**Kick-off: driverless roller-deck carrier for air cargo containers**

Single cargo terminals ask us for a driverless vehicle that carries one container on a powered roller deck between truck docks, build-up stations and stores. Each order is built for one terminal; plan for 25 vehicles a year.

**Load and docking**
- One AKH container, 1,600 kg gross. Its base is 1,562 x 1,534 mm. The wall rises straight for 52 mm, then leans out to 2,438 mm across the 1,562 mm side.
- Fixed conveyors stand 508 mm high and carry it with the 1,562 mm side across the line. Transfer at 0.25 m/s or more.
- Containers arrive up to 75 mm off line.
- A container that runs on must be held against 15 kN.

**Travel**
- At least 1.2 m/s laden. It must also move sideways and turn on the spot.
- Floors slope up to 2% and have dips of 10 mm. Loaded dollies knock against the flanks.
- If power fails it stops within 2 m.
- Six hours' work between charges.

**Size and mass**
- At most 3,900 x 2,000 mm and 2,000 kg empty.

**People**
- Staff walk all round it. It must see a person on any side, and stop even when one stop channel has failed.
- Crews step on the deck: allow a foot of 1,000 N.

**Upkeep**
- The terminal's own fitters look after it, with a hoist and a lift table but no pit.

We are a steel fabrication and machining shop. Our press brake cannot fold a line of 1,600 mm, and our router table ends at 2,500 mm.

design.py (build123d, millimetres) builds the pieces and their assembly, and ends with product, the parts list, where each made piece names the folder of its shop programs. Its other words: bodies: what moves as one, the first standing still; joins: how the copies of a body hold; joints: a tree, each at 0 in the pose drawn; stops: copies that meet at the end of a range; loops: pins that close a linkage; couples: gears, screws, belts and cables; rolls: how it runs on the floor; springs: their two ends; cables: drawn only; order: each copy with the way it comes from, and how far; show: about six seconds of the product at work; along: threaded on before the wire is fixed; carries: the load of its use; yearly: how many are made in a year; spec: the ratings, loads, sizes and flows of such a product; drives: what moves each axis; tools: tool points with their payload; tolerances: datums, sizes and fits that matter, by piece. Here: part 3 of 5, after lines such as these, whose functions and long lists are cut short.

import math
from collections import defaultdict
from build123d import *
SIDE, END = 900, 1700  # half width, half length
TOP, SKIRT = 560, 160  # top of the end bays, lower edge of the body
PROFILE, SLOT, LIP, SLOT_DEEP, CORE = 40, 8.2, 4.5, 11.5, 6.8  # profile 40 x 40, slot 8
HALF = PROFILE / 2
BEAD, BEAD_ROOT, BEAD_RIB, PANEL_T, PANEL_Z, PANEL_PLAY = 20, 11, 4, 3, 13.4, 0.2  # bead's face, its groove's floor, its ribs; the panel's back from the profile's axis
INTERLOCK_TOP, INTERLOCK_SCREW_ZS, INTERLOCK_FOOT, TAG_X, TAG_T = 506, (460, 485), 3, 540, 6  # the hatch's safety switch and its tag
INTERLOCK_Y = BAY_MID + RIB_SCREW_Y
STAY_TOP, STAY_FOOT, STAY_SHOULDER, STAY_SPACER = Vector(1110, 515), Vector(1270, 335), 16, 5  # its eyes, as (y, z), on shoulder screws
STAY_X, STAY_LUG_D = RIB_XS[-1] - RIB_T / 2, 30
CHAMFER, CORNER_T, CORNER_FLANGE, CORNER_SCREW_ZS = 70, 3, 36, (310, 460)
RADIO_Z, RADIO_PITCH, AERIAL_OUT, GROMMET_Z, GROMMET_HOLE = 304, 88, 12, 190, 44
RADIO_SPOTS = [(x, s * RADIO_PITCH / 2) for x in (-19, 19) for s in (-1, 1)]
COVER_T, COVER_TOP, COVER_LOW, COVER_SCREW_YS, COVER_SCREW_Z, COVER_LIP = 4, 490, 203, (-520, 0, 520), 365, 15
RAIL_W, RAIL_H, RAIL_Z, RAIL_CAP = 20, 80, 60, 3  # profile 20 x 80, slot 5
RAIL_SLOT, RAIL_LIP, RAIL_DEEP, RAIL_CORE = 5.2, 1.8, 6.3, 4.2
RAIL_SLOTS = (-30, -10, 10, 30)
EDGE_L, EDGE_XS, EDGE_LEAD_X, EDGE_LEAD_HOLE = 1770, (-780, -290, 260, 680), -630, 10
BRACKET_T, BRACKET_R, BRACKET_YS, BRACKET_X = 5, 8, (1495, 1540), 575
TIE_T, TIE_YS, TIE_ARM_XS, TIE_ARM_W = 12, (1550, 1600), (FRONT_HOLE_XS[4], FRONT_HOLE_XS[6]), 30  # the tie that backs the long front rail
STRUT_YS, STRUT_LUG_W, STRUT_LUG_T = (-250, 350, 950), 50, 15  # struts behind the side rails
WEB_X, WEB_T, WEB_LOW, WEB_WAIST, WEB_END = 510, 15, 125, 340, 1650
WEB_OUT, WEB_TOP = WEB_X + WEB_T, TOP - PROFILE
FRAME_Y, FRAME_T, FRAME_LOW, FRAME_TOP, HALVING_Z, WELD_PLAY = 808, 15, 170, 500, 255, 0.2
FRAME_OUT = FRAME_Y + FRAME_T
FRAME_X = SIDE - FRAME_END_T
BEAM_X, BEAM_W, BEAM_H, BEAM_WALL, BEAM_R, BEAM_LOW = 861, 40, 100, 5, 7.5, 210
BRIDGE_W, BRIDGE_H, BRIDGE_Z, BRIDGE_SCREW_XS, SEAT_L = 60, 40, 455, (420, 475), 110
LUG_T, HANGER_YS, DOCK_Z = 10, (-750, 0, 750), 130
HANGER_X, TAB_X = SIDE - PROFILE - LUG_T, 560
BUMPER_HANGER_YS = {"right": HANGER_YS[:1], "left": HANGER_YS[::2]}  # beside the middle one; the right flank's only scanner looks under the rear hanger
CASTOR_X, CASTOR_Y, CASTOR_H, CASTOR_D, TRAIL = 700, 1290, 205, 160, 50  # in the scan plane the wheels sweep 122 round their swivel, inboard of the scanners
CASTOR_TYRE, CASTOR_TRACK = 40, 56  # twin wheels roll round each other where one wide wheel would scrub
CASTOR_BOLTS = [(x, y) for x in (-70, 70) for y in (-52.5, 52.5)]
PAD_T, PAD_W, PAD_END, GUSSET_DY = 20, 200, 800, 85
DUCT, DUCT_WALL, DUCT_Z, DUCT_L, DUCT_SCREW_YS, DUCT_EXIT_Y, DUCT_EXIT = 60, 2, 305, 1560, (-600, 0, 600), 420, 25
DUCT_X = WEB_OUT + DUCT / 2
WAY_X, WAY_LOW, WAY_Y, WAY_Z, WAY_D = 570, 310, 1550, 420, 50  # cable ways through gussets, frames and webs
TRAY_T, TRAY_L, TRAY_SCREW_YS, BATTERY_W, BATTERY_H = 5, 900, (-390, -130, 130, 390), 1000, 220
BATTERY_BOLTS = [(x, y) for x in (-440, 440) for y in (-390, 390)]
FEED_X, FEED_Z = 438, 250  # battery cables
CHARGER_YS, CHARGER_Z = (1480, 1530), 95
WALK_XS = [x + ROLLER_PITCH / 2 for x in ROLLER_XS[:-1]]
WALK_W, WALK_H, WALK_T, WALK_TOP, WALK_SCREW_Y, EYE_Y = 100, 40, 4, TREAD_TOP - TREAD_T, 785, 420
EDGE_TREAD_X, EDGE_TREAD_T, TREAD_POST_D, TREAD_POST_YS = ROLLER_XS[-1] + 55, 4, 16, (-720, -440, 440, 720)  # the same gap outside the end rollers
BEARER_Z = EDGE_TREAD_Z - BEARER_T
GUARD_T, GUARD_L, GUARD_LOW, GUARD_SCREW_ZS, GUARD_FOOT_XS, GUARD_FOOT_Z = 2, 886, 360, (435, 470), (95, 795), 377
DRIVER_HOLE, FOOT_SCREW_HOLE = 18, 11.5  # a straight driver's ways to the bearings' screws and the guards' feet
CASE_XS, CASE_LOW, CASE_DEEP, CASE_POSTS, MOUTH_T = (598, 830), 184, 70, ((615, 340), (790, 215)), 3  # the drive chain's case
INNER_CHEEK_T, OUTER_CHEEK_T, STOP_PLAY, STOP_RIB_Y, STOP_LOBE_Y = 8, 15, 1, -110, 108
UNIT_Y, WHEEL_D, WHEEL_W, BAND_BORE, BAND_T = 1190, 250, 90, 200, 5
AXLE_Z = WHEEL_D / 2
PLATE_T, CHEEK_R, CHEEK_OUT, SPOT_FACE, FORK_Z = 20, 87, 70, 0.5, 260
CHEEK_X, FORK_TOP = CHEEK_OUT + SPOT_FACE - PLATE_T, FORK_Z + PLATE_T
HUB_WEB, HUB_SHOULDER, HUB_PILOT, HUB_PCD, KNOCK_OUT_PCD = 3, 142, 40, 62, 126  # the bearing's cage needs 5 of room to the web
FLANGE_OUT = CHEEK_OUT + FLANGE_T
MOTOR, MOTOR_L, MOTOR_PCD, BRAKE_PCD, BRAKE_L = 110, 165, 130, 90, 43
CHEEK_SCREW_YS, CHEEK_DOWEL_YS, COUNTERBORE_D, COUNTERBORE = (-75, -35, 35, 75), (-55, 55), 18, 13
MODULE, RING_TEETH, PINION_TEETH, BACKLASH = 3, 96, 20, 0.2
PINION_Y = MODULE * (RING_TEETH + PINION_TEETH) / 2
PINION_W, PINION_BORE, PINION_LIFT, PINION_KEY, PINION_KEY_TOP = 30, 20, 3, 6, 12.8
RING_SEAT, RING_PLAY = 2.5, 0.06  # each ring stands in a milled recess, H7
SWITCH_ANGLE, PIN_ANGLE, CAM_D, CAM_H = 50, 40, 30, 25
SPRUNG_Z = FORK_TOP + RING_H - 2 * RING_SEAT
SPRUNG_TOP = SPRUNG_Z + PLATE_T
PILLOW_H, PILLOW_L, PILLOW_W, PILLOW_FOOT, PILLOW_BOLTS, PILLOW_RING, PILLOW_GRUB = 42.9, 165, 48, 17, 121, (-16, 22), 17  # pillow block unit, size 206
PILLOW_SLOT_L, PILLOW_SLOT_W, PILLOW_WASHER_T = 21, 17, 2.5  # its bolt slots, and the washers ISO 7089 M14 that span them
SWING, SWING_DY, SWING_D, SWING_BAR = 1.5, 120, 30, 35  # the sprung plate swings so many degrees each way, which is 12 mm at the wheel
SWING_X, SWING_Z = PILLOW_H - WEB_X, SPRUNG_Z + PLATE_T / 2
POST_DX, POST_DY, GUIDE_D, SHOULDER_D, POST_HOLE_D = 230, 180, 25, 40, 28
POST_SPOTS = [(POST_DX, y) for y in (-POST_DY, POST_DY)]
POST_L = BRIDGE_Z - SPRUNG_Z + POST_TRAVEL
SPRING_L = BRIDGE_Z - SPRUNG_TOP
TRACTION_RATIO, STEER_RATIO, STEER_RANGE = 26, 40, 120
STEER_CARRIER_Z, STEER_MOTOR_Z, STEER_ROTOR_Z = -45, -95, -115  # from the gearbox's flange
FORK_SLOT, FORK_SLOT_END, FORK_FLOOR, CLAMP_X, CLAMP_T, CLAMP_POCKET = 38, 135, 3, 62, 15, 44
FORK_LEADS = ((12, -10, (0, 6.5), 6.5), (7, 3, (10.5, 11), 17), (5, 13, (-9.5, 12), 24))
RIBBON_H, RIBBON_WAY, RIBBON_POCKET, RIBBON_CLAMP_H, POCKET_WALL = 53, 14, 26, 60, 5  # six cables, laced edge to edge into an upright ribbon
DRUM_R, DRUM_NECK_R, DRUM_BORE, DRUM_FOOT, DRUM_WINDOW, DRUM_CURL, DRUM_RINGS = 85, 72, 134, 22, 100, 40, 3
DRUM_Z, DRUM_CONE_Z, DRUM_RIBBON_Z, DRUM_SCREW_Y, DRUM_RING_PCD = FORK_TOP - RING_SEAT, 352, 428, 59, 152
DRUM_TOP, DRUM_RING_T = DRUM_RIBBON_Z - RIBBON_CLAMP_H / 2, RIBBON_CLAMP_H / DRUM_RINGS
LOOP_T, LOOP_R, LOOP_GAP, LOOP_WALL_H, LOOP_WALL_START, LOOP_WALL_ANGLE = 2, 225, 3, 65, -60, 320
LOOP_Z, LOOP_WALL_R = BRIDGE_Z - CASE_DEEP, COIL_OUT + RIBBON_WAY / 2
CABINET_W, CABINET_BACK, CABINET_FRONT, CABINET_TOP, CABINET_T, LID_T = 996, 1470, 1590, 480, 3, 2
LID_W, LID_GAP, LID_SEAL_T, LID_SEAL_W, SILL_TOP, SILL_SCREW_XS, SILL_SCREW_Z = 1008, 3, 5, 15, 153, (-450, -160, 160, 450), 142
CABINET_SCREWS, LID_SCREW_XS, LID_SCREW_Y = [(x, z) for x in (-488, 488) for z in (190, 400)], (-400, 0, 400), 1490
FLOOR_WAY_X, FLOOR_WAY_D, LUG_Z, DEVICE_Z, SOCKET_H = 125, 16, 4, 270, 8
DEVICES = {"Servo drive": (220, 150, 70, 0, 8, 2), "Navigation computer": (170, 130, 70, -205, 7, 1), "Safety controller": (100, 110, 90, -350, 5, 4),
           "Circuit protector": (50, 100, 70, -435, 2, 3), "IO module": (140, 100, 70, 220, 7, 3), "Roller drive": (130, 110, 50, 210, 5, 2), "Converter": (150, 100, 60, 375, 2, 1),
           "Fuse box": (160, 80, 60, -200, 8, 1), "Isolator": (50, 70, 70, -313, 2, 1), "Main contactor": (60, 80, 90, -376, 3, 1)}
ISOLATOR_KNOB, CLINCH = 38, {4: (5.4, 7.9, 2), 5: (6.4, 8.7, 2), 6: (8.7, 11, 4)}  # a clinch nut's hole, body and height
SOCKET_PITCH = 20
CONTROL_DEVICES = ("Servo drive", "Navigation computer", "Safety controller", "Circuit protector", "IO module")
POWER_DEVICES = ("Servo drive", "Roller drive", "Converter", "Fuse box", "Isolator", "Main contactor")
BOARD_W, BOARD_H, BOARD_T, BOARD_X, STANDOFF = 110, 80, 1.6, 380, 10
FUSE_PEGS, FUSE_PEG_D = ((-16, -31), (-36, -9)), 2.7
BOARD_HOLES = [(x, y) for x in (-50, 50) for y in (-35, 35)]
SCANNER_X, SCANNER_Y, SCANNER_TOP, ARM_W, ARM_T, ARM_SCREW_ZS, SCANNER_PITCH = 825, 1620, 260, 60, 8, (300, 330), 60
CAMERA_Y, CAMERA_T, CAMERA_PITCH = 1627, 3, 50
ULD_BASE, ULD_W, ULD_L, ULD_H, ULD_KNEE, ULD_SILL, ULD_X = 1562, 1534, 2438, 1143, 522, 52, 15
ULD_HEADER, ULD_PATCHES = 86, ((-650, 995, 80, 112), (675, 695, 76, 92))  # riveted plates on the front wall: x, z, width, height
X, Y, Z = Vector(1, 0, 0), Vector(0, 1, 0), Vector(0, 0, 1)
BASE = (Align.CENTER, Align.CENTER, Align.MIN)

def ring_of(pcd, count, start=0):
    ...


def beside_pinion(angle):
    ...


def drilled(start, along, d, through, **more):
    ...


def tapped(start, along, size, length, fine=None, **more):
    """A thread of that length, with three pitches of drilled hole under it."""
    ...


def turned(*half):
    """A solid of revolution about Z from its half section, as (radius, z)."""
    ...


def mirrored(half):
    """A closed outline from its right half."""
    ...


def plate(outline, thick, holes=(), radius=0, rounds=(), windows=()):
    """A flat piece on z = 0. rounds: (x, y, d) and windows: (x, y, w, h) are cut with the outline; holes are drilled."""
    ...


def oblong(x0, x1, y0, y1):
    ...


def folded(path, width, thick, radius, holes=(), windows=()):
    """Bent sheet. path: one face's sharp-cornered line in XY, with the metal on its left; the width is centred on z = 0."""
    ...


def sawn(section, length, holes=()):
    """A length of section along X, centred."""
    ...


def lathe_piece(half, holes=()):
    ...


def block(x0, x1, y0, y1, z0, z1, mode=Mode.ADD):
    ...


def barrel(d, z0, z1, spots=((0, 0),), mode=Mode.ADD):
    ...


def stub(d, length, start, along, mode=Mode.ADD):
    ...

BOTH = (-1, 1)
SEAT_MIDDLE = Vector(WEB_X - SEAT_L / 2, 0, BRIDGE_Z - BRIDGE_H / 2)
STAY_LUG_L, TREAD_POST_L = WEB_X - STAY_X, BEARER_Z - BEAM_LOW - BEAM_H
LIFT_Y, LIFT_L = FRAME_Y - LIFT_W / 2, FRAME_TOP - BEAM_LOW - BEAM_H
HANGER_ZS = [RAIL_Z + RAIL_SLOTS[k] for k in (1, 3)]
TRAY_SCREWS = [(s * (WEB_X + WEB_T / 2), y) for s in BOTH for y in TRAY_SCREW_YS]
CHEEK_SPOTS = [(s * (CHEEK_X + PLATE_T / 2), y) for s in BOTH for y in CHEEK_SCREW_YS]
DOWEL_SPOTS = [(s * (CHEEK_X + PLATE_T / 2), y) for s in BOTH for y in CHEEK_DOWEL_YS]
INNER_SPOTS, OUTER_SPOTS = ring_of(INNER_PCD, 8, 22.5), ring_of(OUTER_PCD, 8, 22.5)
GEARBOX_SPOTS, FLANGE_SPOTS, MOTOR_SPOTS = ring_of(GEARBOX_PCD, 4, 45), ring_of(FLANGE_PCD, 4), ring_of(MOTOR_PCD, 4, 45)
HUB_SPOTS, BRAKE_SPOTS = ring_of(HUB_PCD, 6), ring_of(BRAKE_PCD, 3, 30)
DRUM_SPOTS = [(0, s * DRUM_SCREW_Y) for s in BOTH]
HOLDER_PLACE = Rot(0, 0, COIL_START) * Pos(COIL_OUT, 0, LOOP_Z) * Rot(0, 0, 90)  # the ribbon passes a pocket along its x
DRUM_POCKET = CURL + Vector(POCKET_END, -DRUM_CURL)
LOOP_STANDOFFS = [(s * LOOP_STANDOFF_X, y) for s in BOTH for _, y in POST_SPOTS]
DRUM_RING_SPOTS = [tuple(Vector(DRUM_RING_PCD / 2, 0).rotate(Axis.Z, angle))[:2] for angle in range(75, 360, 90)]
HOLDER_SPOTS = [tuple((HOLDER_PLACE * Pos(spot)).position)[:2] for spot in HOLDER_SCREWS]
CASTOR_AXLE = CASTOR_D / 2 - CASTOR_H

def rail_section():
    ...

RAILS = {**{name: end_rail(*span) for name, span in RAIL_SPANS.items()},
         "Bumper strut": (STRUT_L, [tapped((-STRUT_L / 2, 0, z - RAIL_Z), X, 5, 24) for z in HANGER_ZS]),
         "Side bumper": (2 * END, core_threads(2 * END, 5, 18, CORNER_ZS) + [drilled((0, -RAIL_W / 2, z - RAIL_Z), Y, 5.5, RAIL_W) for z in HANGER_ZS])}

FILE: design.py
def make_bumper_strut():
    """It leads a knock on the side rail into the web."""
    return sawn(rail_section(), *RAILS["Bumper strut"])


def make_bumper_cap():
    with BuildPart() as cap:
        with BuildSketch():
            RectangleRounded(RAIL_H, RAIL_W, 1.5)
        extrude(amount=RAIL_CAP)
        barrel(RAIL_CORE + 0.08, -6, 0, [(z - RAIL_Z, 0) for z in HANGER_ZS])
    return cap.part


BRACKET_ZS = RAIL_SLOTS[1:3]
BRACKET = dict(path=[(BRACKET_X + 20, -END), (WEB_OUT, -END), (WEB_OUT, 15 - BRACKET_YS[0])][::-1], width=44, thick=BRACKET_T, radius=BRACKET_R,
               windows=[*[((WEB_OUT, -y, 0), X, 9, None) for y in BRACKET_YS], *[((BRACKET_X, -END, z), Y, 5.5, None) for z in BRACKET_ZS]])


def make_bumper_bracket():
    return folded(**BRACKET)


SPACER_T, SPACER_W, SPACER_L = PROFILE - RAIL_W, 40, 60
SPACER_HOLES = [drilled((z - sum(HANGER_ZS) / 2, 0, SPACER_T / 2), -Z, 5.5, SPACER_T) for z in HANGER_ZS]


def make_bumper_spacer():
    return sawn(Rectangle(SPACER_W, SPACER_T), SPACER_L, SPACER_HOLES)


def make_edge_carrier():
    """It lies on z = 0, along x."""
    with BuildPart() as carrier:
        block(-EDGE_L / 2, EDGE_L / 2, -13, 11, 0, 7)
        barrel(5, 0, 6.5, [(x, 0) for x in EDGE_XS], Mode.SUBTRACT)
    return carrier.part


def make_contact_edge():
    with BuildPart() as edge:
        with BuildSketch(Plane.YZ) as section:
            Polygon(*oblong(-13, 11, 7, 28), align=None)
            fillet(section.vertices().group_by(Axis.Y)[-1], 8)
            with Locations((-1, 18)):
                Circle(6, mode=Mode.SUBTRACT)  # switching chamber
        extrude(amount=EDGE_L / 2 - 3, both=True)
        for s in BOTH:
            with BuildSketch(Plane.YZ.offset(s * EDGE_L / 2)) as plug:
                Polygon(*oblong(-13, 11, 7, 28), align=None)
                fillet(plug.vertices().group_by(Axis.Y)[-1], 8)
            extrude(amount=-3 * s)
    return edge.part


# ================================================================ electrics: cabinets
WALL_Y, SILL_Y, LID_Z = CABINET_BACK + CABINET_T, CABINET_FRONT - LID_T - LID_GAP, CABINET_TOP + LID_GAP


def device_lugs(name):
    w, h = DEVICES[name][:2]
    return [(s * max(w / 2 - 20, 0), s * (h / 2 + 14)) for s in BOTH]


def device_sockets(name):
    """The mouths of its keyed plug sockets, which look along +y."""
    _, h, deep, _, count, rows = DEVICES[name]
    return [Vector((k - (count - 1) / 2) * SOCKET_PITCH, h / 2 + SOCKET_H, deep - 14 - row * SOCKET_PITCH) for row in range(rows) for k in range(count)]


def cabinet_nuts(devices):
    """Where its clinch nuts seat, as (y, z, x), and the way they stand."""
    return [*[((-CABINET_BACK, DEVICE_Z + z, DEVICES[n][3] + x), X) for n in devices for x, z in device_lugs(n)], *[((CABINET_T - SILL_Y, SILL_SCREW_Z, x), X) for x in SILL_SCREW_XS],
            *[((-LID_SCREW_Y, CABINET_TOP - CABINET_T, x), -Y) for x in LID_SCREW_XS]]


def cabinet(devices, standoffs=(), rounds=()):
    """Sill, floor, back wall and top flange. It is drawn as (y, z, x). The wall spreads the units' 90 W, for a rise of 17 K."""
    wall = lambda x, z: (-WALL_Y, z, x)
    rounds = [*rounds, *[(x, z, 9) for x, z in CABINET_SCREWS], (0, WAY_Z, GROMMET_HOLE)]
    return dict(path=[(-SILL_Y, SILL_TOP), (-SILL_Y, WEB_LOW), (-CABINET_BACK, WEB_LOW), (-CABINET_BACK, CABINET_TOP), (-LID_SCREW_Y - 14, CABINET_TOP)], width=CABINET_W, thick=CABINET_T, radius=4,
                holes=[tapped(wall(x, z), X, 3, CABINET_T + 2) for x, z in standoffs],
                windows=[*[(wall(x, z), X, d, None) for x, z, d in rounds], *[(spot, way, CLINCH[5][0], None) for spot, way in cabinet_nuts(devices)], ((-WAY_Y, WEB_LOW, FLOOR_WAY_X), Y, FLOOR_WAY_D, None)])


CABINETS = {"Control cabinet": cabinet(CONTROL_DEVICES, [(BOARD_X + x, DEVICE_Z + z) for x, z in BOARD_HOLES]),
            "Power cabinet": cabinet(POWER_DEVICES, rounds=[(-FEED_X, FEED_Z, GROMMET_HOLE), (DEVICES["Isolator"][3], DEVICE_Z, ISOLATOR_KNOB + 2)])}
LID_WINDOWS = [*[((-LID_SCREW_Y, LID_Z, x), Y, 5.5, None) for x in LID_SCREW_XS], *[((LID_T - CABINET_FRONT, SILL_SCREW_Z, x), X, 5.5, None) for x in SILL_SCREW_XS]]
LID = dict(path=[(-CABINET_BACK, LID_Z + LID_T), (-CABINET_FRONT, LID_Z + LID_T), (-CABINET_FRONT, WEB_LOW)], width=LID_W, thick=LID_T, radius=LID_SEAL_T + 1, windows=LID_WINDOWS)


def make_control_cabinet():
    return folded(**CABINETS["Control cabinet"])


def make_power_cabinet():
    return folded(**CABINETS["Power cabinet"])


def make_cabinet_end():
    return plate(oblong(-SILL_Y, -CABINET_BACK, WEB_LOW, CABINET_TOP), CABINET_T, radius=2, rounds=[(-WAY_Y, WAY_Z, GROMMET_HOLE)])


def make_cabinet_lid():
    return folded(**LID)


def make_lid_seal():
    """A frame of sponge inside the lid; sill, ends and top flange press 2 mm into it."""
    front, reach = LID_T - CABINET_FRONT, LID_W / 2 - LID_SEAL_W
    with BuildPart() as seal:
        add(folded([(-CABINET_BACK - 7, LID_Z), (front, LID_Z), (front, WEB_LOW + 7)], LID_W, LID_SEAL_T, 1, windows=LID_WINDOWS))
        block(-CABINET_FRONT, -LID_SCREW_Y - 14, SILL_TOP, LID_Z, -reach, reach, Mode.SUBTRACT)
    return seal.part


def device(name, fins=0):
    """A cased unit on z = 0 with two lugs, plug sockets on top, and cooling fins on its face."""
    w, h, deep = DEVICES[name][:3]
    with BuildPart() as case:
        with BuildSketch():
            RectangleRounded(w, h, 4)
        extrude(amount=deep)
        for x, y in device_lugs(name):
            block(x - 9, x + 9, *sorted((math.copysign(h / 2 - 5, y), y + math.copysign(8, y))), 0, LUG_Z)
        barrel(5.5, 0, LUG_Z, device_lugs(name), Mode.SUBTRACT)
        with Locations(*device_sockets(name)):
            Box(17, SOCKET_H, 17, align=(Align.CENTER, Align.MAX, Align.CENTER))
        if fins:
            with Locations((0, 0, deep)):
                with GridLocations(w / (fins + 1), 0, fins, 1):
                    Box(6, h, 10, mode=Mode.SUBTRACT)
    return case.part


def make_servo_drive():
    return device("Servo drive", 9)


def make_navigation_computer():
    return device("Navigation computer", 9)


def make_safety_controller():
    return device("Safety controller")


def make_io_module():
    return device("IO module")


def make_roller_drive():
    return device("Roller drive", 6)


def make_converter():
    return device("Converter", 7)


def make_main_contactor():
    return device("Main contactor")


def make_fuse_box():
    return device("Fuse box")


def make_circuit_protector():
    return device("Circuit protector")


def make_isolator():
    """Its knob comes through the cabinet's back, and is reached through the hatch without a tool."""
    with BuildPart() as switch:
        add(device("Isolator"))
        barrel(ISOLATOR_KNOB, -12, 0)
        block(-5, 5, -17, 17, -35, -12)
    return switch.part


def make_stop_board():
    return plate(oblong(-BOARD_W / 2, BOARD_W / 2, -BOARD_H / 2, BOARD_H / 2), BOARD_T, rounds=[*[(x, y, FUSE_PEG_D) for x, y in FUSE_PEGS], *[(x, y, 3.2) for x, y in BOARD_HOLES]])


def standoff(thread, flats, length, stud, deep):
    with BuildPart() as post:
        with BuildSketch():
            RegularPolygon(flats / 2, 6, major_radius=False)
        extrude(amount=length)
        barrel(thread, -stud, 0)
        barrel(thread, length - deep, length, mode=Mode.SUBTRACT)
    return post.part


def make_standoff():
    return standoff(3, 5.5, STANDOFF, 5, 7)


def make_case_standoff():
    return standoff(6, 10, CASE_DEEP, 10, 12)

def make_battery():
    with BuildPart() as battery:
        Box(BATTERY_W, TRAY_L, BATTERY_H, align=BASE)
        chamfer(battery.edges().filter_by(Axis.Y), 10)
        for s in BOTH:
            block(FEED_X - 35, FEED_X + 35, *sorted((s * TRAY_L / 2, s * (TRAY_L / 2 + 30))), FEED_Z - WEB_LOW - 18, FEED_Z - WEB_LOW + 18)  # plug sockets: charge in front, load and fieldbus behind
        barrel(12, 0, 24, BATTERY_BOLTS, Mode.SUBTRACT)
    return battery.part


def make_charging_collector():
    """Its foot seats on z = 0; two sprung shoes look down toward -y."""
    with BuildPart() as collector:
        block(-40, 40, -35, 15, 0, 170)
        for z in (50, 120):
            block(-35, 35, -55, -35, z - 15, z + 15)
        barrel(8, 0, 16, ring_of(CHARGER_YS[1] - CHARGER_YS[0], 2), Mode.SUBTRACT)
    return collector.part


ARM = dict(path=[(WEB_OUT, ARM_SCREW_ZS[1] + 15), (WEB_OUT, SCANNER_TOP), (SCANNER_X + SCANNER_PITCH / 2 + 12, SCANNER_TOP)], width=ARM_W, thick=ARM_T, radius=1.5 * ARM_T,
           windows=[((WEB_OUT, z, 0), X, 9, None) for z in ARM_SCREW_ZS], holes=[drilled((SCANNER_X + s * SCANNER_PITCH / 2, SCANNER_TOP, 0), Y, 5.5, ARM_T) for s in BOTH])


def make_scanner_arm():
    return folded(**ARM)


def make_scanner():
    """It hangs from z = 0, square to the corner's chamfer."""
    with BuildPart() as scanner:
        with BuildSketch():
            RectangleRounded(102, 102, 8, rotation=45)
        extrude(amount=-98)
        with Locations(*[(x, y, -78) for x, y in ring_of(102, 4, 45)]):
            Box(6, 12, 20, rotation=(0, 0, 45), mode=Mode.SUBTRACT)  # displays and sockets
        barrel(5, -10, 0, ring_of(SCANNER_PITCH, 2), Mode.SUBTRACT)
    return scanner.part


def make_scanner_hood():
    return lathe_piece([(0, -98), (40, -98), (47, -138), (47, -150), (44, -153), (0, -153)])


CAMERA_SPOTS = ring_of(CAMERA_PITCH, 2)


def make_camera_plate():
    rail = CAMERA_Y - END + HALF
    return plate(oblong(-36, 36, rail - 14, 30), CAMERA_T, radius=4, rounds=[*[(x, y, 5.5) for x, y in CAMERA_SPOTS], *[(x, rail, 6.6) for x, y in CAMERA_SPOTS]])


def make_camera():
    with BuildPart() as camera:
        with BuildSketch():
            RectangleRounded(70, 64, 6)
        extrude(amount=-40)
        with Locations((0, 0, -18)):
            with GridLocations(9, 64, 6, 2):
                Box(3, 3, 28, mode=Mode.SUBTRACT)  # cooling grooves
        stub(15, 60, (35, 0, -14), X)  # M12 plug
        barrel(5, -10, 0, CAMERA_SPOTS, Mode.SUBTRACT)
    return camera.part


def make_camera_lens():
    with BuildPart() as lens:
        with BuildSketch(Plane.XY.offset(-40)):
            RectangleRounded(70, 64, 6)
        extrude(amount=-8)
    return lens.part


def make_radio():
    """Its back lies 2 above z = 0, where its ends seat; y is up."""
    with BuildPart() as radio:
        with BuildSketch(Plane.XZ):
            with Locations((0, 18.5)):
                RectangleRounded(58, 33, 4)
        extrude(amount=33, both=True)
    return radio.part


def radio_end(s):
    with BuildPart() as end:
        block(-32, 32, *sorted((s * 31, s * 36)), 0, 37)
        block(-26, 26, *sorted((s * 36, s * (RADIO_PITCH / 2 + 6))), 0, 3)
        barrel(4.5, 0, 3, [(x, y) for x, y in RADIO_SPOTS if s * y > 0], Mode.SUBTRACT)
        add(make_radio(), mode=Mode.SUBTRACT)
        stub(6, 3, (0, s * 33, AERIAL_OUT), s * Y, Mode.SUBTRACT)
    return end.part


def make_radio_top():
    return radio_end(1)


def make_radio_bottom():
    return radio_end(-1)


def make_radio_aerial():
    with BuildPart() as aerial:
        stub(13, 102, (0, 36, AERIAL_OUT), Y)
        fillet(aerial.edges().sort_by(Axis.Y)[-1], 2)
        stub(6, 2.5, (0, 36, AERIAL_OUT), -Y)
    return aerial.part


def make_radio_plug():
    with BuildPart() as plug:
        stub(6, 2.5, (0, -36, AERIAL_OUT), Y)
        stub(12, 12, (0, -36, AERIAL_OUT), -Y)
        stub(14, 34, (0, -48, AERIAL_OUT), -Y)
    return plug.part


def grommet(hole, wall, lip):
    r = hole / 2
    return lathe_piece([(r - lip, -wall - 0.7 * lip), (r + 0.7 * lip, -wall - 0.7 * lip), (r + 0.7 * lip, -wall), (r, -wall), (r, 0), (r + lip + 1, 0), (r + lip, lip), (r - lip, lip)])


def make_grommet():
    return grommet(GROMMET_HOLE, CORNER_T, 3)


def make_duct_grommet():
    return grommet(DUCT_EXIT, DUCT_WALL, 2)


def make_web_grommet():
    return grommet(WAY_D, WEB_T, 3)


def make_gusset_grommet():
    return grommet(WAY_D, LUG_T, 3)


def make_cabinet_gland():
    """A sleeve that a tie draws tight round its bundle; it is drawn open"""
    r = GROMMET_HOLE / 2
    return lathe_piece([(r - 4, -18), (r - 2, -18), (r + 2, -CABINET_T - 2), (r + 2, -CABINET_T), (r, -CABINET_T), (r, 0), (r + 4, 0), (r + 3, 3), (r - 4, 3)])


def make_floor_gland():
    return grommet(FLOOR_WAY_D, CABINET_T, 5)


def make_guard_plug():
    r = DRIVER_HOLE / 2
    return lathe_piece([(0, -GUARD_T - 2), (r, -GUARD_T - 2), (r + 1.5, -GUARD_T), (r, -GUARD_T), (r, 0), (r + 3, 0), (r + 2, 2), (0, 2)])


def make_cable_entry():
    """A split grommet that grips each of a wheel unit's six cables; its y is down."""
    with BuildPart() as entry:
        add(make_grommet())
        barrel(GROMMET_HOLE - 2, -CORNER_T - 2, 3)
        for d, _, (x, z), _ in FORK_LEADS:
            barrel(d, -CORNER_T - 2, 3, [(s * x, -s * z) for s in BOTH], Mode.SUBTRACT)
    return entry.part


def make_bumper_grommet():
    return grommet(EDGE_LEAD_HOLE, RAIL_W, 1.5)


CONTROL_DEEP = 47  # from the panel's face to the terminals
NECK = [(11, 0), (11, -14), (0, -14)]  # M22 x 1.5, through a 22.5 mm panel hole
BODY = [*NECK[:2], (10, -14), (10, -CONTROL_DEEP), (0, -CONTROL_DEEP)]


def make_stop_button():
    return lathe_piece([(0, 13), (15, 13), (15, 0), *NECK])


def make_stop_button_collar():
    return lathe_piece([(0, 13), (15.5, 13), (15.5, 19), (0, 19)])


def make_stop_button_head():
    return lathe_piece([(0, 19), (15.5, 19), (19, 38), (19, 41), (16, 43), (0, 44)])


def make_stop_button_disc():
    return lathe_piece(oblong(15, 35, 0, 1))


def make_amber_lamp():
    return lathe_piece([(0, 19), (12, 18), (19, 14), (22, 7), (22, 0), *BODY])


def make_push_button():
    return lathe_piece([(0, 10), (11, 10), (11, 12), (14, 12), (15, 0), *BODY])


def make_key_switch():
    with BuildPart() as switch:
        add(turned((0, 26), (13, 26), (15, 12), (15, 0), *BODY))
        with BuildSketch(Plane.YZ):
            with Locations((0, 33)):
                RectangleRounded(22, 18, 6)
                Circle(2.5, mode=Mode.SUBTRACT)
        extrude(amount=1.2, both=True)  # the key's bow
    return switch.part


def make_contact_block():
    """Fixing ring and terminals; the ring bears on z = 0."""
    with BuildPart() as contacts:
        barrel(29, -14, 0)
        block(-15, 15, -19, 19, PANEL_T - CONTROL_DEEP, -14)
        barrel(22, -13, 0, mode=Mode.SUBTRACT)
    return contacts.part


def make_signal_post():
    return lathe_piece([(0, 36), (6, 36), (6, 30), (8, 30), (8, 0), (6, 0), (6, -14), (0, -14)])


def make_signal_cap():
    return lathe_piece([(0, 38), (6, 38), (6, 30), (8.5, 30), (7.5, 58), (5, 61), (0, 61)])


def thin_nut(thread, flats):
    with BuildPart() as nut:
        with BuildSketch():
            RegularPolygon(flats / 2, 6, major_radius=False)
            Circle(thread / 2, mode=Mode.SUBTRACT)
        extrude(amount=6)
    return nut.part


def make_signal_nut():
    return thin_nut(12, 17)


def make_control_nut():
    return thin_nut(22, 27)


def make_photocell():
    """An M18 barrel whose collar seats on z = 0; it looks along +z."""
    with BuildPart() as cell:
        barrel(18, -40, 3)
        with BuildSketch():
            RegularPolygon(12, 6, major_radius=False)
        extrude(amount=4)
    return cell.part


INTERLOCK_LOW, INTERLOCK_T = INTERLOCK_TOP - 60, 26


def make_hatch_switch():
    """Its back seats on z = 0; y is up, and it reads the tag above its top."""
    screws = [(0, z) for z in INTERLOCK_SCREW_ZS]
    with BuildPart() as switch:
        with BuildSketch():
            with Locations((0, INTERLOCK_TOP)):
                RectangleRounded(25, INTERLOCK_TOP - INTERLOCK_LOW, 2, align=(Align.CENTER, Align.MAX))
        extrude(amount=INTERLOCK_T)
        barrel(4.5, 0, INTERLOCK_FOOT, screws, Mode.SUBTRACT)
        barrel(9, INTERLOCK_FOOT, INTERLOCK_T, screws, Mode.SUBTRACT)
    return switch.part


def make_hatch_tag():
    return make_washer(6.6, 26, TAG_T)


# ================================================================ the load
def make_container():
    """AKH unit load device: riveted sheet on a frame of extrusions."""
    base, top, side = ULD_BASE / 2, ULD_L / 2, ULD_W / 2
    shape = mirrored([(base, 0), (base, ULD_SILL), (top, ULD_KNEE), (top, ULD_H)])
    sill = ULD_SILL + 30
    with BuildSketch(Plane.YZ) as outline:
        Polygon(*shape, align=None)
    skin, inside, opening = [offset(outline.sketch, -d, kind=Kind.INTERSECTION) for d in (8, 10, 40)]
    with BuildPart() as uld:
        extrude(skin, amount=side - 8, both=True)
        extrude(inside, amount=side - 10, both=True, mode=Mode.SUBTRACT)
        block(-side, side, -base, base, 0, 9)
        rivets = []
        for s in BOTH:
            extrude(Pos(s * (side - 18), 0, 0) * (outline.sketch - opening), amount=18, both=True)
            block(*sorted((s * (side - 12), s * side)), -base, base, 0, sill)
            block(*sorted((s * (side - 12), s * (side + 8))), -top, top, ULD_H - 22, ULD_H)  # roof rails
            for y0, y1, z0, z1 in ((top - 30, top + 6, ULD_H - 22, ULD_H), (top - 12, top + 1, ULD_KNEE, ULD_KNEE + 36), (top - 12, top + 6, ULD_KNEE + 36, ULD_KNEE + 55), (base - 20, base + 1, 0, ULD_SILL)):
                block(-side, side, *sorted((s * y0, s * y1)), z0, z1)
            extrude(Plane.YZ * Face(Wire.make_polygon([(s * y, z) for y, z in ((base - 20, ULD_SILL), (base + 12, ULD_SILL), (base + 24, sill), (base + 20, sill + 18))])), amount=side - 20, both=True)  # sill rails
            for t in BOTH:
                block(*sorted((s * (side - 12), s * (side + 8))), *sorted((t * (base - 60), t * base)), 0, ULD_H)  # door posts
                rivets += [Plane((s * (side - 8), t * (base + 45), z), z_dir=s * X) for z in range(250, 1050, 130)]
            block(-side + 20, side - 20, *sorted((s * (top - 9), s * (top - 6))), ULD_H - ULD_HEADER, ULD_H - 10)  # the roof sheet laps down over the end wall
            rows = ((top + 1, ULD_KNEE + 18), (top - 6, ULD_H - 38), (base + 19, ULD_SILL + 18))
            rivets += [Plane((x, s * y, z), z_dir=s * Y) for x in (-670, *range(-608, 609, 152), 670) for y, z in rows]
            rivets += [Plane((t * (side - 48), s * (top - 8), ULD_H - down), z_dir=s * Y) for t in BOTH for down in (132, 160)]
            rivets += [Plane((s * side, y, ULD_SILL + 12), z_dir=s * X) for y in range(-660, 661, 132)]
            rivets += [Plane((s * (side - 8), y, ULD_H - 65), z_dir=s * X) for y in (-1100, -950, *range(-660, 661, 220), 950, 1100)]
        add([p * Solid.make_cylinder(6, 4, Plane((0, 0, -1))) for p in rivets])
        slopes = [Plane((0, s * base, ULD_SILL), x_dir=-s * X, z_dir=(0, s * (ULD_KNEE - ULD_SILL), base - top)).offset(-9) for s in (-1, 1)]
        patch = [(x, up) for x in range(-210, 211, 30) for up in range(70, 221, 30) if abs(x) == 210 or up in (70, 220)]  # a ring of small rivets
        add([slopes[0] * Pos(spot) * Solid.make_cylinder(3, 3) for spot in patch])
        for face in slopes:
            for t in BOTH:
                extrude(face * Face(Wire.make_polygon([(t * (side - x), up) for x, up in ((20, 45), (160, 45), (20, 160))])), amount=3, dir=face.z_dir)  # corner gusset
                add([face * Pos(t * (side - 48), up) * Solid.make_cylinder(6, 6) for up in range(110, 600, 150)])
        for x, z, w, h in ULD_PATCHES:
            block(x - w / 2, x + w / 2, 6 - top, 9 - top, z - h / 2, z + h / 2)
            add([Plane((x + u * (w / 2 - 10), 7 - top, z + v * (h / 2 - 10)), z_dir=-Y) * Solid.make_cylinder(3, 3) for u in (-1, 0, 1) for v in (-1, -0.5, 0, 0.5, 1) if u or abs(v) == 1])
        for z0, z1 in ((sill - 4, sill + 44), (ULD_H - 58, ULD_H - 20)):
            block(-side - 2, 9 - side, 55 - base, base - 55, z0, z1)  # the door curtain's bottom bar and header
    return uld.part


def make_container_strap():
    """It hangs from a rivet on z = 0; y is up."""
    with BuildPart() as strap:
        with BuildSketch(Plane.YZ):
            Polygon((15, 0), (15, 6), (-20, 14), (-190, 44), (-225, 30), (-215, 12), (-20, 0), align=None)
            Polygon((-45, 6), (-210, 16), (-217, 28), (-189, 39), align=None, mode=Mode.SUBTRACT)
        extrude(amount=13, both=True)
    return strap.part


# ================================================================ standard parts
HEX_KEY = {3: 2.5, 4: 3, 5: 4, 6: 5, 8: 6, 10: 8, 12: 10, 14: 12, 16: 14}
CAP_HEAD = {3: 5.5, 4: 7, 5: 8.5, 6: 10, 8: 13, 10: 16, 12: 18, 14: 21, 16: 24}


def screw(d, length, head, key, deep):
    top = head[-1][1]
    with BuildPart() as part:
        add(turned((0, -length), (d / 2 - 0.4, -length), (d / 2, 0.4 - length), *head, (0, top)))
        with BuildSketch(Plane.XY.offset(top)):
            RegularPolygon(key / 2, 6, major_radius=False)
        extrude(amount=-deep, mode=Mode.SUBTRACT)
    return part.part


def make_cap_screw(d, length):
    r = CAP_HEAD[d] / 2
    return screw(d, length, [(d / 2, 0), (r, 0), (r, 0.9 * d), (r - 0.1 * d, d)], HEX_KEY[d], 0.55 * d)


def make_button_screw(d, length):
    r = {4: 3.8, 5: 4.75, 6: 5.25, 8: 7}[d]
    return screw(d, length, [(d / 2, 0), (r, 0), (r, 0.1 * d), (0.8 * r, 0.35 * d), (0.45 * r, 0.55 * d)], {4: 2.5, 5: 3, 6: 4, 8: 5}[d], 0.35 * d)


def make_countersunk_screw(d, length):
    return screw(d, length, [(d / 2, -0.62 * d), (1.12 * d, 0)], {6: 4, 8: 5}[d], 0.4 * d)


def make_tapping_screw(d, length):
    return screw(d, length, [(d / 2, 0), (4, 0), (4, 2), (2.6, 3.5)], 3, 2)


def make_lock_nut():
    with BuildPart() as nut:
        with BuildSketch():
            RegularPolygon(5, 6, major_radius=False)
        extrude(amount=5.2)
        add(turned((0, 5.2), (4.7, 5.2), (4, 7), (0, 7)))
        Hole(3)
    return nut.part


def make_set_screw(d, length):
    return screw(d, length, [(d / 2, 0)], d / 2, 0.4 * length)


def make_dowel(d, length):
    return lathe_piece([(0, 0), (d / 2 - 0.6, 0), (d / 2, 1), (d / 2, length - 1), (d / 2 - 0.6, length), (0, length)])


def make_pulling_dowel(d, length, thread):
    with BuildPart() as pin:
        add(make_dowel(d, length))
        barrel(thread, length - 2 * thread, length, mode=Mode.SUBTRACT)
    return pin.part


def make_shoulder_screw():
    """Its shoulder seats on z = 0."""
    return screw(6, 11, [(3, 0), (3.99, 0), (3.99, STAY_SHOULDER), (6.5, STAY_SHOULDER), (6.5, STAY_SHOULDER + 5.5)], 4, 3.3)


def make_clinch_nut(d):
    shank, body, height = CLINCH[d]
    return lathe_piece([(d / 2, -0.9), (shank / 2, -0.9), (shank / 2, 0), (body / 2, 0), (body / 2, height), (d / 2, height)])


def make_washer(bore, outside, thick):
    return lathe_piece(oblong(bore / 2, outside / 2, 0, thick))


def slot_nut(thread, length, width, thick, neck, rib):
    """Its shoulders bear on z = 0; the slot runs along x."""
    with BuildPart() as nut:
        with BuildSketch(Plane.YZ):
            Polygon(*mirrored([(width / 2 - 0.45 * thick, -thick), (width / 2, -0.55 * thick), (width / 2, 0), (neck / 2, 0), (neck / 2, rib)]), align=None)
        extrude(amount=length / 2, both=True)
        Hole(thread / 2)
    return nut.part


def make_slot_nut():
    return slot_nut(6, 22, 13.5, 6.4, 7.8, 1.2)


def make_small_slot_nut():
    return slot_nut(5, 11.5, 8, 3.7, 4.8, 0.8)


# ================================================================ putting it together
PLACES, BODIES, JOINS = defaultdict(list), defaultdict(list, chassis=[]), []
JOINTS, STOPS, LOOPS, COUPLES, SPRINGS, DRIVES, WHEELS, CABLES = [], [], [], [], [], [], [], []
ENDS = {"front": Location(), "rear": Rot(0, 0, 180)}
SIDES = {"right": Location(), "left": Rot(0, 0, 180)}


def at(origin, z=Z, x=None):
    return Plane(origin, x_dir=x, z_dir=z).location


def lengthwise(x, y=0, z=0):
    """For a piece drawn as (y, z); its thickness runs toward +x."""
    return at((x, y, z), X, Y)


def crosswise(y, x=0, z=0):
    """For a piece drawn as (x, z); its thickness runs toward -y."""
    return at((x, y, z), -Y, X)


def heading(angle):
    """A direction in the upright plane across the vehicle."""
    return Vector(math.cos(math.radians(angle)), 0, math.sin(math.radians(angle)))


def join(kind, these, those):
    """Joins copy to copy; a single copy on either side is joined to all of the other's."""
    many = max(len(these), len(those))
    JOINS.extend([a, b, kind] for a, b in zip(these * (many // len(these)), those * (many // len(those))))


class Bench:
    """A list of assembly steps. Each step places its copies, in the bench's own frame."""

    def __init__(self, frame=Location(), body="chassis", steps=None):
        self.frame, self.body, self.steps = frame, body, [] if steps is None else steps

    def turned_to(self, frame):
        return Bench(self.frame * frame, self.body, self.steps)

    def aside(self, body=None):
        return Bench(self.frame, body or self.body)

    def point(self, spot):
        return [round(v, 3) for v in (self.frame * Pos(spot)).position]

    def way(self, direction):
        return [round(v, 4) for v in (self.frame * Pos(direction)).position - self.frame.position]

    def copy(self, piece, place, body=None):
        PLACES[piece].append(self.frame * place)
        name = f"{piece}-{len(PLACES[piece])}"
        BODIES[body or self.body].append(name)
        return name

    def step(self, names, way, travel):
        self.steps.append({"put": names, "from": self.way(way), "travel": travel} if self.steps else {"put": names})
        return names

    def put(self, piece, places, way=Z, travel=600, body=None):
        return self.step([self.copy(piece, p, body) for p in (places if isinstance(places, list) else [places])], way, travel)

    def unit(self, parts, way=Z, travel=600):
        """The parts of one bought unit, as (piece, place) or (piece, place, body)."""
        return self.step([self.copy(*part) for part in parts], way, travel)

    def screws(self, piece, spots, out, body=None, beyond=3, then=None):
        """then: a second move, for screws that are brought in sideways."""
        travel = int(piece.rpartition("x")[2]) + beyond
        names = self.put(piece, [at(spot, out) for spot in spots], out, travel, body)
        if then:
            self.steps[-1] = {"put": names, "path": [self.way(out * travel), self.way(then)]}
        return names

    def nuts(self, piece, spots, out, along, travel, body=None):
        """Slot nuts, slid in one by one from the profile's end that lies toward along."""
        for spot in sorted(spots, key=along.dot):
            self.put(piece, at(spot, out, along), along, travel, body)

    def take(self, name, other, way=Z, travel=600):
        self.steps.append({"group": name, "steps": other.steps})
        self.steps.append({"put": ["@" + name], "from": self.way(way), "travel": travel})

    def joint(self, name, kind, on, moves, spot, axis, **more):
        JOINTS.append({"name": name, "type": kind, "on": on, "moves": moves, "at": self.point(spot), "axis": self.way(axis), **more})


def spots(points, z):
    return [Vector(x, y, z) for x, y in points]


def weld_chassis(line):
    webs = line.put("Web", [lengthwise(WEB_X), lengthwise(-WEB_OUT)])
    frames = line.put("Idle frame", crosswise(-FRAME_Y)) + line.put("Drive frame", crosswise(FRAME_OUT))
    for web in webs:
        join("weld", [web], frames)
    join("weld", line.put("Toe tie", Pos(0, 0, RAIL_Z + RAIL_SLOTS[2] - TIE_T / 2), -Y, 100), webs)
    for end, frame in zip(ENDS.values(), frames):
        bench = line.turned_to(end)
        join("weld", [frame], bench.put("Cleat", [at((x, -FRAME_Y, WALK_TOP - WALK_T - LUG_T), Z, -X) for x in WALK_XS]))
    for side, web, near, ahead in zip(SIDES, webs, (frames, frames[::-1]), (1, -1)):
        bench = line.turned_to(SIDES[side])
        join("weld", [web], bench.put("Bridge seat", [Pos(SEAT_MIDDLE + Y * (s * UNIT_Y + t * POST_DY)) for s in BOTH for t in BOTH], -X, 100))
        join("weld", [web], bench.put("Stay lug", at((STAY_X + STAY_LUG_L / 2, -STAY_FOOT.X, STAY_FOOT.Y), Z, -X), -X, 100))
        join("weld", [web], bench.put("Strut lug", [lengthwise(WEB_OUT, ahead * y) for y in STRUT_YS], X, 100))
        beam = bench.put("Side beam", at((BEAM_X, 0, BEAM_LOW + BEAM_H / 2), Z, Y), X, 300)
        join("weld", beam, frames)
        for s, frame in zip(BOTH, near):
            join("weld", bench.put("Lifting post", at((BEAM_X, s * LIFT_Y, FRAME_TOP - LIFT_L / 2), X, Z)), [*beam, frame])
        join("weld", near, bench.put("Frame end", [at((SIDE, 0, 0), -X, -Y), lengthwise(FRAME_X)], X, 100))
        cheeks = bench.put("Inner stop cheek", lengthwise(BEAM_X - BEAM_W / 2)) + bench.put("Outer stop cheek", lengthwise(BEAM_X + BEAM_W / 2))
        join("weld", beam, cheeks)
        join("weld", bench.put("Stop rib", crosswise(STOP_RIB_Y, BEAM_X)), beam + cheeks)
        join("weld", beam, bench.put("Tread post", [at((BEAM_X, y, BEARER_Z - TREAD_POST_L / 2), X, Z) for y in TREAD_POST_YS]))
        join("weld", beam, bench.put("Cover lug", [lengthwise(BEAM_X + BEAM_W / 2, y) for y in COVER_SCREW_YS if y], X, 100))
        for y in HANGER_YS:
            join("weld", beam, bench.put("Hanger" if y in BUMPER_HANGER_YS[side] else "Rail hanger" if y else "Middle hanger", lengthwise(HANGER_X, y), X, 100))
        pads = bench.put("Castor pad", [Pos(CASTOR_X, s * CASTOR_Y, CASTOR_H) for s in BOTH], X, 400)
        join("weld", [web], pads)
        for s, pad in zip(BOTH, pads):
            gussets = bench.put("Gusset", [crosswise(s * CASTOR_Y + t * GUSSET_DY + LUG_T / 2) for t in BOTH], X, 400)
            join("weld", [web], gussets)
            join("weld", [pad], gussets)
            join("weld", [web], bench.put("Rail tab", crosswise(s * (WEB_END + LUG_T / 2) + LUG_T / 2, 0, SKIRT + HALF), s * Y, 100))
            join("weld", [web], bench.put("Cabinet lug", crosswise(s * (CABINET_BACK - LUG_T / 2) + LUG_T / 2, CABINET_SCREWS[-1][0])))


def fit_loop_tray(fork, end):
    """The tray waits on the sprung plate until the bridge bars' screws draw it up."""
    upright = lambda place, z: place * lengthwise(-CLAMP_T / 2, 0, z)
    bench = fork.aside("chassis")
    tray = bench.put("Loop tray", Pos(0, 0, LOOP_Z - LOOP_T))
    join("weld", tray, bench.put("Loop wall", Pos(0, 0, LOOP_Z) * Rot(0, 0, LOOP_WALL_START), Z, 30))  # stitched outside
    holder = bench.put("Ribbon holder", HOLDER_PLACE, Z, 80)
    bench.screws("Tapping screw 4.2x16", spots(HOLDER_SPOTS, LOOP_Z - LOOP_T), -Z)
    bench.put("Case standoff", [Pos(p) for p in spots(LOOP_STANDOFFS, LOOP_Z)], Z, 80)
    bench.put("Lock nut M6", [at(p, -Z) for p in spots(LOOP_STANDOFFS, LOOP_Z - LOOP_T)], -Z, 15)
    fork.take(f"{end} loop tray", bench, Z, 100)
    fork.put("Cable drum", Pos(0, 0, DRUM_Z), Z, 200)
    fork.put("Washer M6", [Pos(p) for p in spots(DRUM_SPOTS, DRUM_Z + DRUM_FOOT)], Z, 200)
    fork.screws("Cap screw M6x35", spots(DRUM_SPOTS, DRUM_Z + DRUM_FOOT + 1.6), Z, beyond=200)
    rings = [fork.put("Drum ring", Pos(0, 0, DRUM_TOP + k * DRUM_RING_T), Z, 80)[0] for k in range(DRUM_RINGS)]
    fork.put("Washer M6", [Pos(p) for p in spots(DRUM_RING_SPOTS, DRUM_TOP + RIBBON_CLAMP_H)], Z, 20)
    fork.screws("Cap screw M6x80", spots(DRUM_RING_SPOTS, DRUM_TOP + RIBBON_CLAMP_H + 1.6), Z)
    join("press", fork.put("Ribbon clamp", upright(Pos(DRUM_POCKET), DRUM_RIBBON_Z), Z, 80), rings)
    join("press", holder, fork.put("Ribbon clamp", upright(HOLDER_PLACE, WAY_Z - LOOP_Z), Z, 80, "chassis"))


def fit_wheel_unit(line, end):
    sprung, fork, wheel, rotor, pinion, steering_rotor = (f"{end} {name}" for name in ("sprung plate", "fork", "wheel", "rotor", "pinion", "steering rotor"))
    here = line.turned_to(ENDS[end] * Pos(0, -UNIT_Y, 0))
    bench = here.aside(fork)
    axle, far = at((0, 0, AXLE_Z), X, Y), at((0, 0, AXLE_Z), -X, -Y)
    on_axle = lambda points, x: [Vector(x, y, AXLE_Z + z) for y, z in points]
    top = bench.put("Fork plate", Pos(0, 0, FORK_Z))
    join("press", top, bench.put("Dowel 8x24", [Pos(p) for p in spots(DOWEL_SPOTS, FORK_Z - 12)], -Z, 40))
    join("press", top, bench.put("Dowel 16x55", [Pos(p) for p in spots(beside_pinion(PIN_ANGLE), FORK_Z)], Z, 60))
    bench.put("Fork cheek", [axle * Pos(0, 0, CHEEK_X), far * Pos(0, 0, CHEEK_X)], -Z, 60)
    bench.screws("Cap screw M10x30", spots(CHEEK_SPOTS, FORK_TOP - COUNTERBORE), Z)
    bench.put("Cable clamp", [side * lengthwise(CLAMP_X, 0, FORK_Z) for side in SIDES.values()], Z, 30)
    _, ring = bench.unit([("Slewing inner ring", Pos(0, 0, FORK_TOP - RING_SEAT)), ("Slewing gear ring", Pos(0, 0, FORK_TOP - RING_SEAT), sprung)], Z, 100)
    bench.screws("Cap screw M10x35", spots(INNER_SPOTS, FORK_Z), -Z)

    rim = bench.aside(wheel)
    hub = rim.put("Wheel hub", axle)
    band, tyre = rim.unit([("Tyre band", axle), ("Tyre", axle)], -X, 120)
    join("press", hub, [band])
    for place, out in ((axle, X), (far, -X)):
        join("press", hub, rim.unit([("Bearing cup", place), ("Bearing cone", place, fork)], out, 60)[:1])
        join("press", hub, rim.put("Shaft seal", place, out, 30))
    bench.take(wheel, rim, -Z, 260)
    housing, carrier, sun = bench.unit([("Reducer housing", axle), ("Reducer carrier", axle, wheel), ("Reducer sun", axle, rotor)], X, 280)
    bench.screws("Cap screw M8x30", on_axle(FLANGE_SPOTS, FLANGE_OUT), X)
    bench.screws("Cap screw M8x25", on_axle(HUB_SPOTS, -HUB_WEB), -X, wheel)
    bench.put("Spindle shim", far * Pos(0, 0, CHEEK_OUT), -X, 150)
    spindle = bench.put("Brake spindle", far, -X, 150)
    join("press", spindle, bench.put("Brake seal", far, -X, 50))
    bench.screws("Cap screw M8x30", on_axle(FLANGE_SPOTS, -FLANGE_OUT), -X)
    bench.unit([("Brake", far), ("Release switch", far), ("Brake disc", far * Rot(0, 0, 180), rotor)], -X, 100)
    bench.screws("Cap screw M5x55", on_axle([(-x, y) for x, y in BRAKE_SPOTS], -FLANGE_OUT - BRAKE_L), -X)
    motor = bench.unit([("Traction motor", axle), ("Traction rotor", axle, rotor)], X, 150)
    bench.screws("Cap screw M8x25", on_axle(MOTOR_SPOTS, FLANGE_OUT + 12), X, beyond=MOTOR_L)

    under = Pos(0, PINION_Y, FORK_Z)
    _, *servo, shaft = bench.unit([("Steering gearbox", under), ("Steering motor", under), ("Steering rotor", under, steering_rotor), ("Steering shaft", under, pinion)], -Z, 320)
    bench.screws("Cap screw M8x25", [Vector(x, PINION_Y + y, FORK_Z - 10) for x, y in GEARBOX_SPOTS], -Z, beyond=FORK_Z)
    gear = bench.put("Pinion", Pos(0, PINION_Y, FORK_TOP + PINION_LIFT), Z, 60, pinion)
    washer = Vector(0, PINION_Y, FORK_TOP + PINION_LIFT + PINION_W)
    bench.put("Pinion washer", Pos(washer), Z, 30, pinion)
    bench.screws("Cap screw M6x16", [washer + Z * 2], Z, pinion)
    bench.put("Limit switch", [Pos(p) for p in spots(beside_pinion(SWITCH_ANGLE), FORK_Z)], -Z, 60)

    lid = bench.aside(sprung)
    deck = lid.put("Sprung plate", Pos(0, 0, SPRUNG_Z))
    hinge = Vector(SWING_X, 0, SWING_Z)
    join("weld", deck, lid.put("Swing axle", at(hinge, Y, Z), -X, 40))
    for s in BOTH:
        middle = hinge + Y * s * SWING_DY
        lid.unit([("Pillow block", at(middle - X * PILLOW_H, X, Z), "chassis"), ("Pillow ring", at(middle, s * Y, Z))], s * Y, 60)
        lid.screws("Set screw M6x8", [middle + Vector(0, s * PILLOW_GRUB, SWING_D / 2 + 8)], Z)
    lid.put("Steering cam", at((0, -PINION_Y, SPRUNG_Z - CAM_H / 2), X, Z), -Z, 30)
    lid.screws("Cap screw M10x35", [Vector(0, -PINION_Y, SPRUNG_TOP)], Z)
    bench.take(sprung, lid, Z, 60)
    bench.screws("Cap screw M10x35", spots(OUTER_SPOTS, SPRUNG_TOP), Z, sprung)
    fit_loop_tray(bench, end)
    seats, feet = spots(POST_SPOTS, BRIDGE_Z - SPRING_L), spots(POST_SPOTS, BRIDGE_Z - POST_L)
    springs = bench.put("Spring", [Pos(p) for p in seats], Z, 80, sprung)
    posts = bench.put("Guide post", [Pos(p) for p in feet], Z, 170, "chassis")
    washers = bench.put("Post washer", [at(p, -Z) for p in feet], -Z, 20, "chassis")
    bench.screws("Cap screw M12x25", [p - Z * 3 for p in feet], -Z, "chassis")
    bench.put("Bridge bar", [Pos(0, y, BRIDGE_Z + BRIDGE_H / 2) for _, y in POST_SPOTS], Z, 60, "chassis")
    bench.screws("Cap screw M12x60", spots(POST_SPOTS, BRIDGE_Z + BRIDGE_H), Z, "chassis")
    bench.screws("Cap screw M6x50", spots(LOOP_STANDOFFS, BRIDGE_Z + BRIDGE_H), Z, "chassis")
    here.take(f"{end} wheel unit", bench)
    here.screws("Cap screw M12x60", [(s * x, y, BRIDGE_Z + BRIDGE_H) for s in BOTH for x in BRIDGE_SCREW_XS for _, y in POST_SPOTS], Z)
    for t in BOTH:
        slots = [Vector(PILLOW_FOOT - WEB_X, s * SWING_DY, SWING_Z + t * PILLOW_BOLTS / 2) for s in BOTH]
        here.steps.append({"put": [here.copy("Washer M14", at(p, X)) for p in slots], "path": [here.way(X * 90), here.way(Z * t * 300)]})
        here.screws("Cap screw M14x35", [p + X * PILLOW_WASHER_T for p in slots], X, beyond=60, then=Z * t * 300)

    along = X if end == "front" else -X
    here.joint(f"{end} suspension", "hinge", "chassis", sprung, hinge, -Y, range=[-SWING, SWING])
    here.joint(f"{end} steering", "hinge", sprung, fork, (0, 0, FORK_TOP + 22), Z, range=[-STEER_RANGE, STEER_RANGE])
    here.joint(f"{end} traction", "hinge", fork, wheel, (0, 0, AXLE_Z), along)
    here.joint(rotor, "hinge", fork, rotor, (0, 0, AXLE_Z), along)
    here.joint(pinion, "hinge", fork, pinion, (0, PINION_Y, FORK_Z), Z)
    here.joint(steering_rotor, "hinge", fork, steering_rotor, (0, PINION_Y, FORK_Z + STEER_MOTOR_Z), Z)
    STOPS.extend({"joint": f"{end} suspension", "at": s * SWING, "between": [deck[0], other[0]]} for s, other in ((1, posts), (-1, washers)))
    SPRINGS.extend({"copy": name, "from": [sprung, here.point(p)], "to": ["chassis", here.point(p + Z * SPRING_L)]} for name, p in zip(springs, seats))
    COUPLES.append({"follows": rotor, "drive": f"{end} traction", "ratio": TRACTION_RATIO, "between": [sun, carrier], "unit": True})
    COUPLES.append({"follows": pinion, "drive": f"{end} steering", "ratio": RING_TEETH / PINION_TEETH, "between": [gear[0], ring], "planet": True})
    COUPLES.append({"follows": steering_rotor, "drive": pinion, "ratio": STEER_RATIO, "between": [servo[1], shaft], "unit": True})
    DRIVES.append({"joint": f"{end} traction", "by": motor, "rated": 115, "peak": 230, "speed": 690, "brake": True})  # 4.8 N m x 26 x 0.92, 3000 rpm
    DRIVES.append({"joint": f"{end} steering", "by": servo, "rated": 200, "peak": 400, "speed": 45, "brake": False})  # 1.27 N m x 40 x 4.8 x 0.85
    WHEELS.append([f"{end} traction", tyre])

def fit_castors(line):
    for end, t in zip(ENDS, BOTH):
        for side, s in zip(SIDES, (1, -1)):
            name, top = f"{end} {side} castor", Vector(s * CASTOR_X, t * CASTOR_Y, CASTOR_H)
            hubs = {f"{name} {wheel}": top + Vector(u * s * CASTOR_TRACK / 2, TRAIL, CASTOR_AXLE) for wheel, u in (("wheel", 1), ("inner wheel", -1))}
            _, _, *wheels = line.unit([("Castor plate", Pos(top)), ("Castor fork", Pos(top), name), *[("Castor wheel", at(hub, X), body) for body, hub in hubs.items()]], -Z, 250)
            line.screws("Cap screw M12x25", [top + p for p in spots(CASTOR_BOLTS, -10)], -Z)
            line.joint(name, "hinge", "chassis", name, top - Z * 27, Z, holds_by="load")
            for (body, hub), wheel in zip(hubs.items(), wheels):
                line.joint(body, "hinge", name, body, hub, X)
                WHEELS.append([body, wheel])


def fit_electrics(line):
    for s, frame in zip(BOTH, ("Idle frame-1", "Drive frame-1")):
        join("snap", [frame], line.put("Web grommet", [at((x, s * FRAME_OUT, z), s * Y) for x, z in ((-DUCT_X, DUCT_Z), (DUCT_X, DUCT_Z), (FEED_X, FEED_Z))], s * Y, 30))
    for k, side in enumerate(SIDES.values()):
        bench = line.turned_to(side)
        ways = [at((WAY_X, s * CASTOR_Y + t * GUSSET_DY + LUG_T / 2, WAY_LOW), Y) for s in BOTH for t in BOTH]
        join("snap", [f"Gusset-{4 * k + n + 1}" for n in range(4)], bench.put("Gusset grommet", ways, Y, 25))
        join("snap", [f"Web-{k + 1}"], bench.put("Web grommet", [at((WEB_OUT, s * WAY_Y, WAY_Z), X) for s in BOTH], X, 30))
        duct = bench.put("Duct", at((DUCT_X, 0, DUCT_Z), Z, Y))
        join("snap", duct, bench.put("Duct grommet", [Pos(DUCT_X, s * DUCT_EXIT_Y, DUCT_Z + DUCT / 2) for s in BOTH], Z, 20))
        bench.put("Cap screw M5x10", [at((WEB_OUT + DUCT_WALL, y, DUCT_Z), X) for y in DUCT_SCREW_YS], X, DUCT + 20)
    for end, box, devices in zip(ENDS.values(), CABINETS, (CONTROL_DEVICES, POWER_DEVICES)):
        bench = line.turned_to(end)
        sheet = bench.aside()
        shell = sheet.put(box, lengthwise(0))
        for way in (X, -Y):
            join("press", shell, sheet.put("Clinch nut M5", [lengthwise(0) * at(p, v) for p, v in cabinet_nuts(devices) if v == way], Vector(0, way.X, way.Y), 10))
        for s in BOTH:
            wall = sheet.put("Cabinet end", lengthwise(s * (CABINET_W + CABINET_T) / 2 - CABINET_T / 2), s * X, 30)
            join("weld", shell, wall)
            join("snap", wall, sheet.put("Cabinet gland", at((s * (CABINET_W / 2 + CABINET_T), -WAY_Y, WAY_Z), s * X), s * X, 30))
        bench.take(box.lower(), sheet)
        bench.screws("Button screw M8x12", [(x, -WALL_Y, z) for x, z in CABINET_SCREWS], -Y)
        join("snap", shell, bench.put("Cable entry", at((0, -CABINET_BACK, WAY_Z), Y, X), Y, 20))
        join("snap", shell, bench.put("Floor gland", at((FLOOR_WAY_X, -WAY_Y, WEB_LOW), -Z), -Z, 20))
        if box == "Power cabinet":
            join("snap", shell, bench.put("Cabinet gland", at((-FEED_X, -CABINET_BACK, FEED_Z), Y), Y, 30))
        for name in devices:
            x0 = DEVICES[name][3]
            bench.put(name, crosswise(-WALL_Y, x0, DEVICE_Z), -Y, 200)
            bench.screws("Cap screw M5x10", [(x0 + x, -WALL_Y - LUG_Z, DEVICE_Z + z) for x, z in device_lugs(name)], -Y, beyond=200)
        if box == "Control cabinet":
            corners = [Vector(BOARD_X + x, -WALL_Y, DEVICE_Z + z) for x, z in BOARD_HOLES]
            bench.put("Standoff", [at(p, -Y) for p in corners], -Y, 200)
            bench.put("Stop board", crosswise(-WALL_Y - STANDOFF, BOARD_X, DEVICE_Z), -Y, 200)
            bench.screws("Cap screw M3x6", [p - Y * (STANDOFF + BOARD_T) for p in corners], -Y)
        lid = bench.aside()
        join("glue", lid.put("Cabinet lid", lengthwise(0)), lid.put("Lid seal", lengthwise(0), (Y - Z).normalized(), 30))
        bench.take(f"{box.lower()} lid", lid, (Z * 20 - Y).normalized(), 420)
        bench.screws("Cap screw M5x16", [(x, -LID_SCREW_Y, LID_Z + LID_T) for x in LID_SCREW_XS], Z)
        bench.screws("Cap screw M5x16", [(x, -CABINET_FRONT, SILL_SCREW_Z) for x in SILL_SCREW_XS], -Y)
        bench.put("Hatch switch", lengthwise(WEB_OUT, -INTERLOCK_Y), X, 50)
        bench.screws("Cap screw M4x8", [(WEB_OUT + INTERLOCK_FOOT, -INTERLOCK_Y, z) for z in INTERLOCK_SCREW_ZS], X, beyond=INTERLOCK_T)
    tray = line.aside()
    tray.put("Battery tray", Pos(0, 0, WEB_LOW - TRAY_T))
    tray.put("Battery", Pos(0, 0, WEB_LOW), Z, 150)
    tray.screws("Cap screw M12x25", spots(BATTERY_BOLTS, WEB_LOW - TRAY_T), -Z)
    line.take("battery", tray, -Z, 350)
    line.screws("Cap screw M8x16", spots(TRAY_SCREWS, WEB_LOW - TRAY_T), -Z)
    line.put("Charging collector", at((WEB_X, -sum(CHARGER_YS) / 2, CHARGER_Z), -X, -Y), -Z, 120)
    line.screws("Cap screw M8x30", [(WEB_OUT, -y, CHARGER_Z) for y in CHARGER_YS], X)
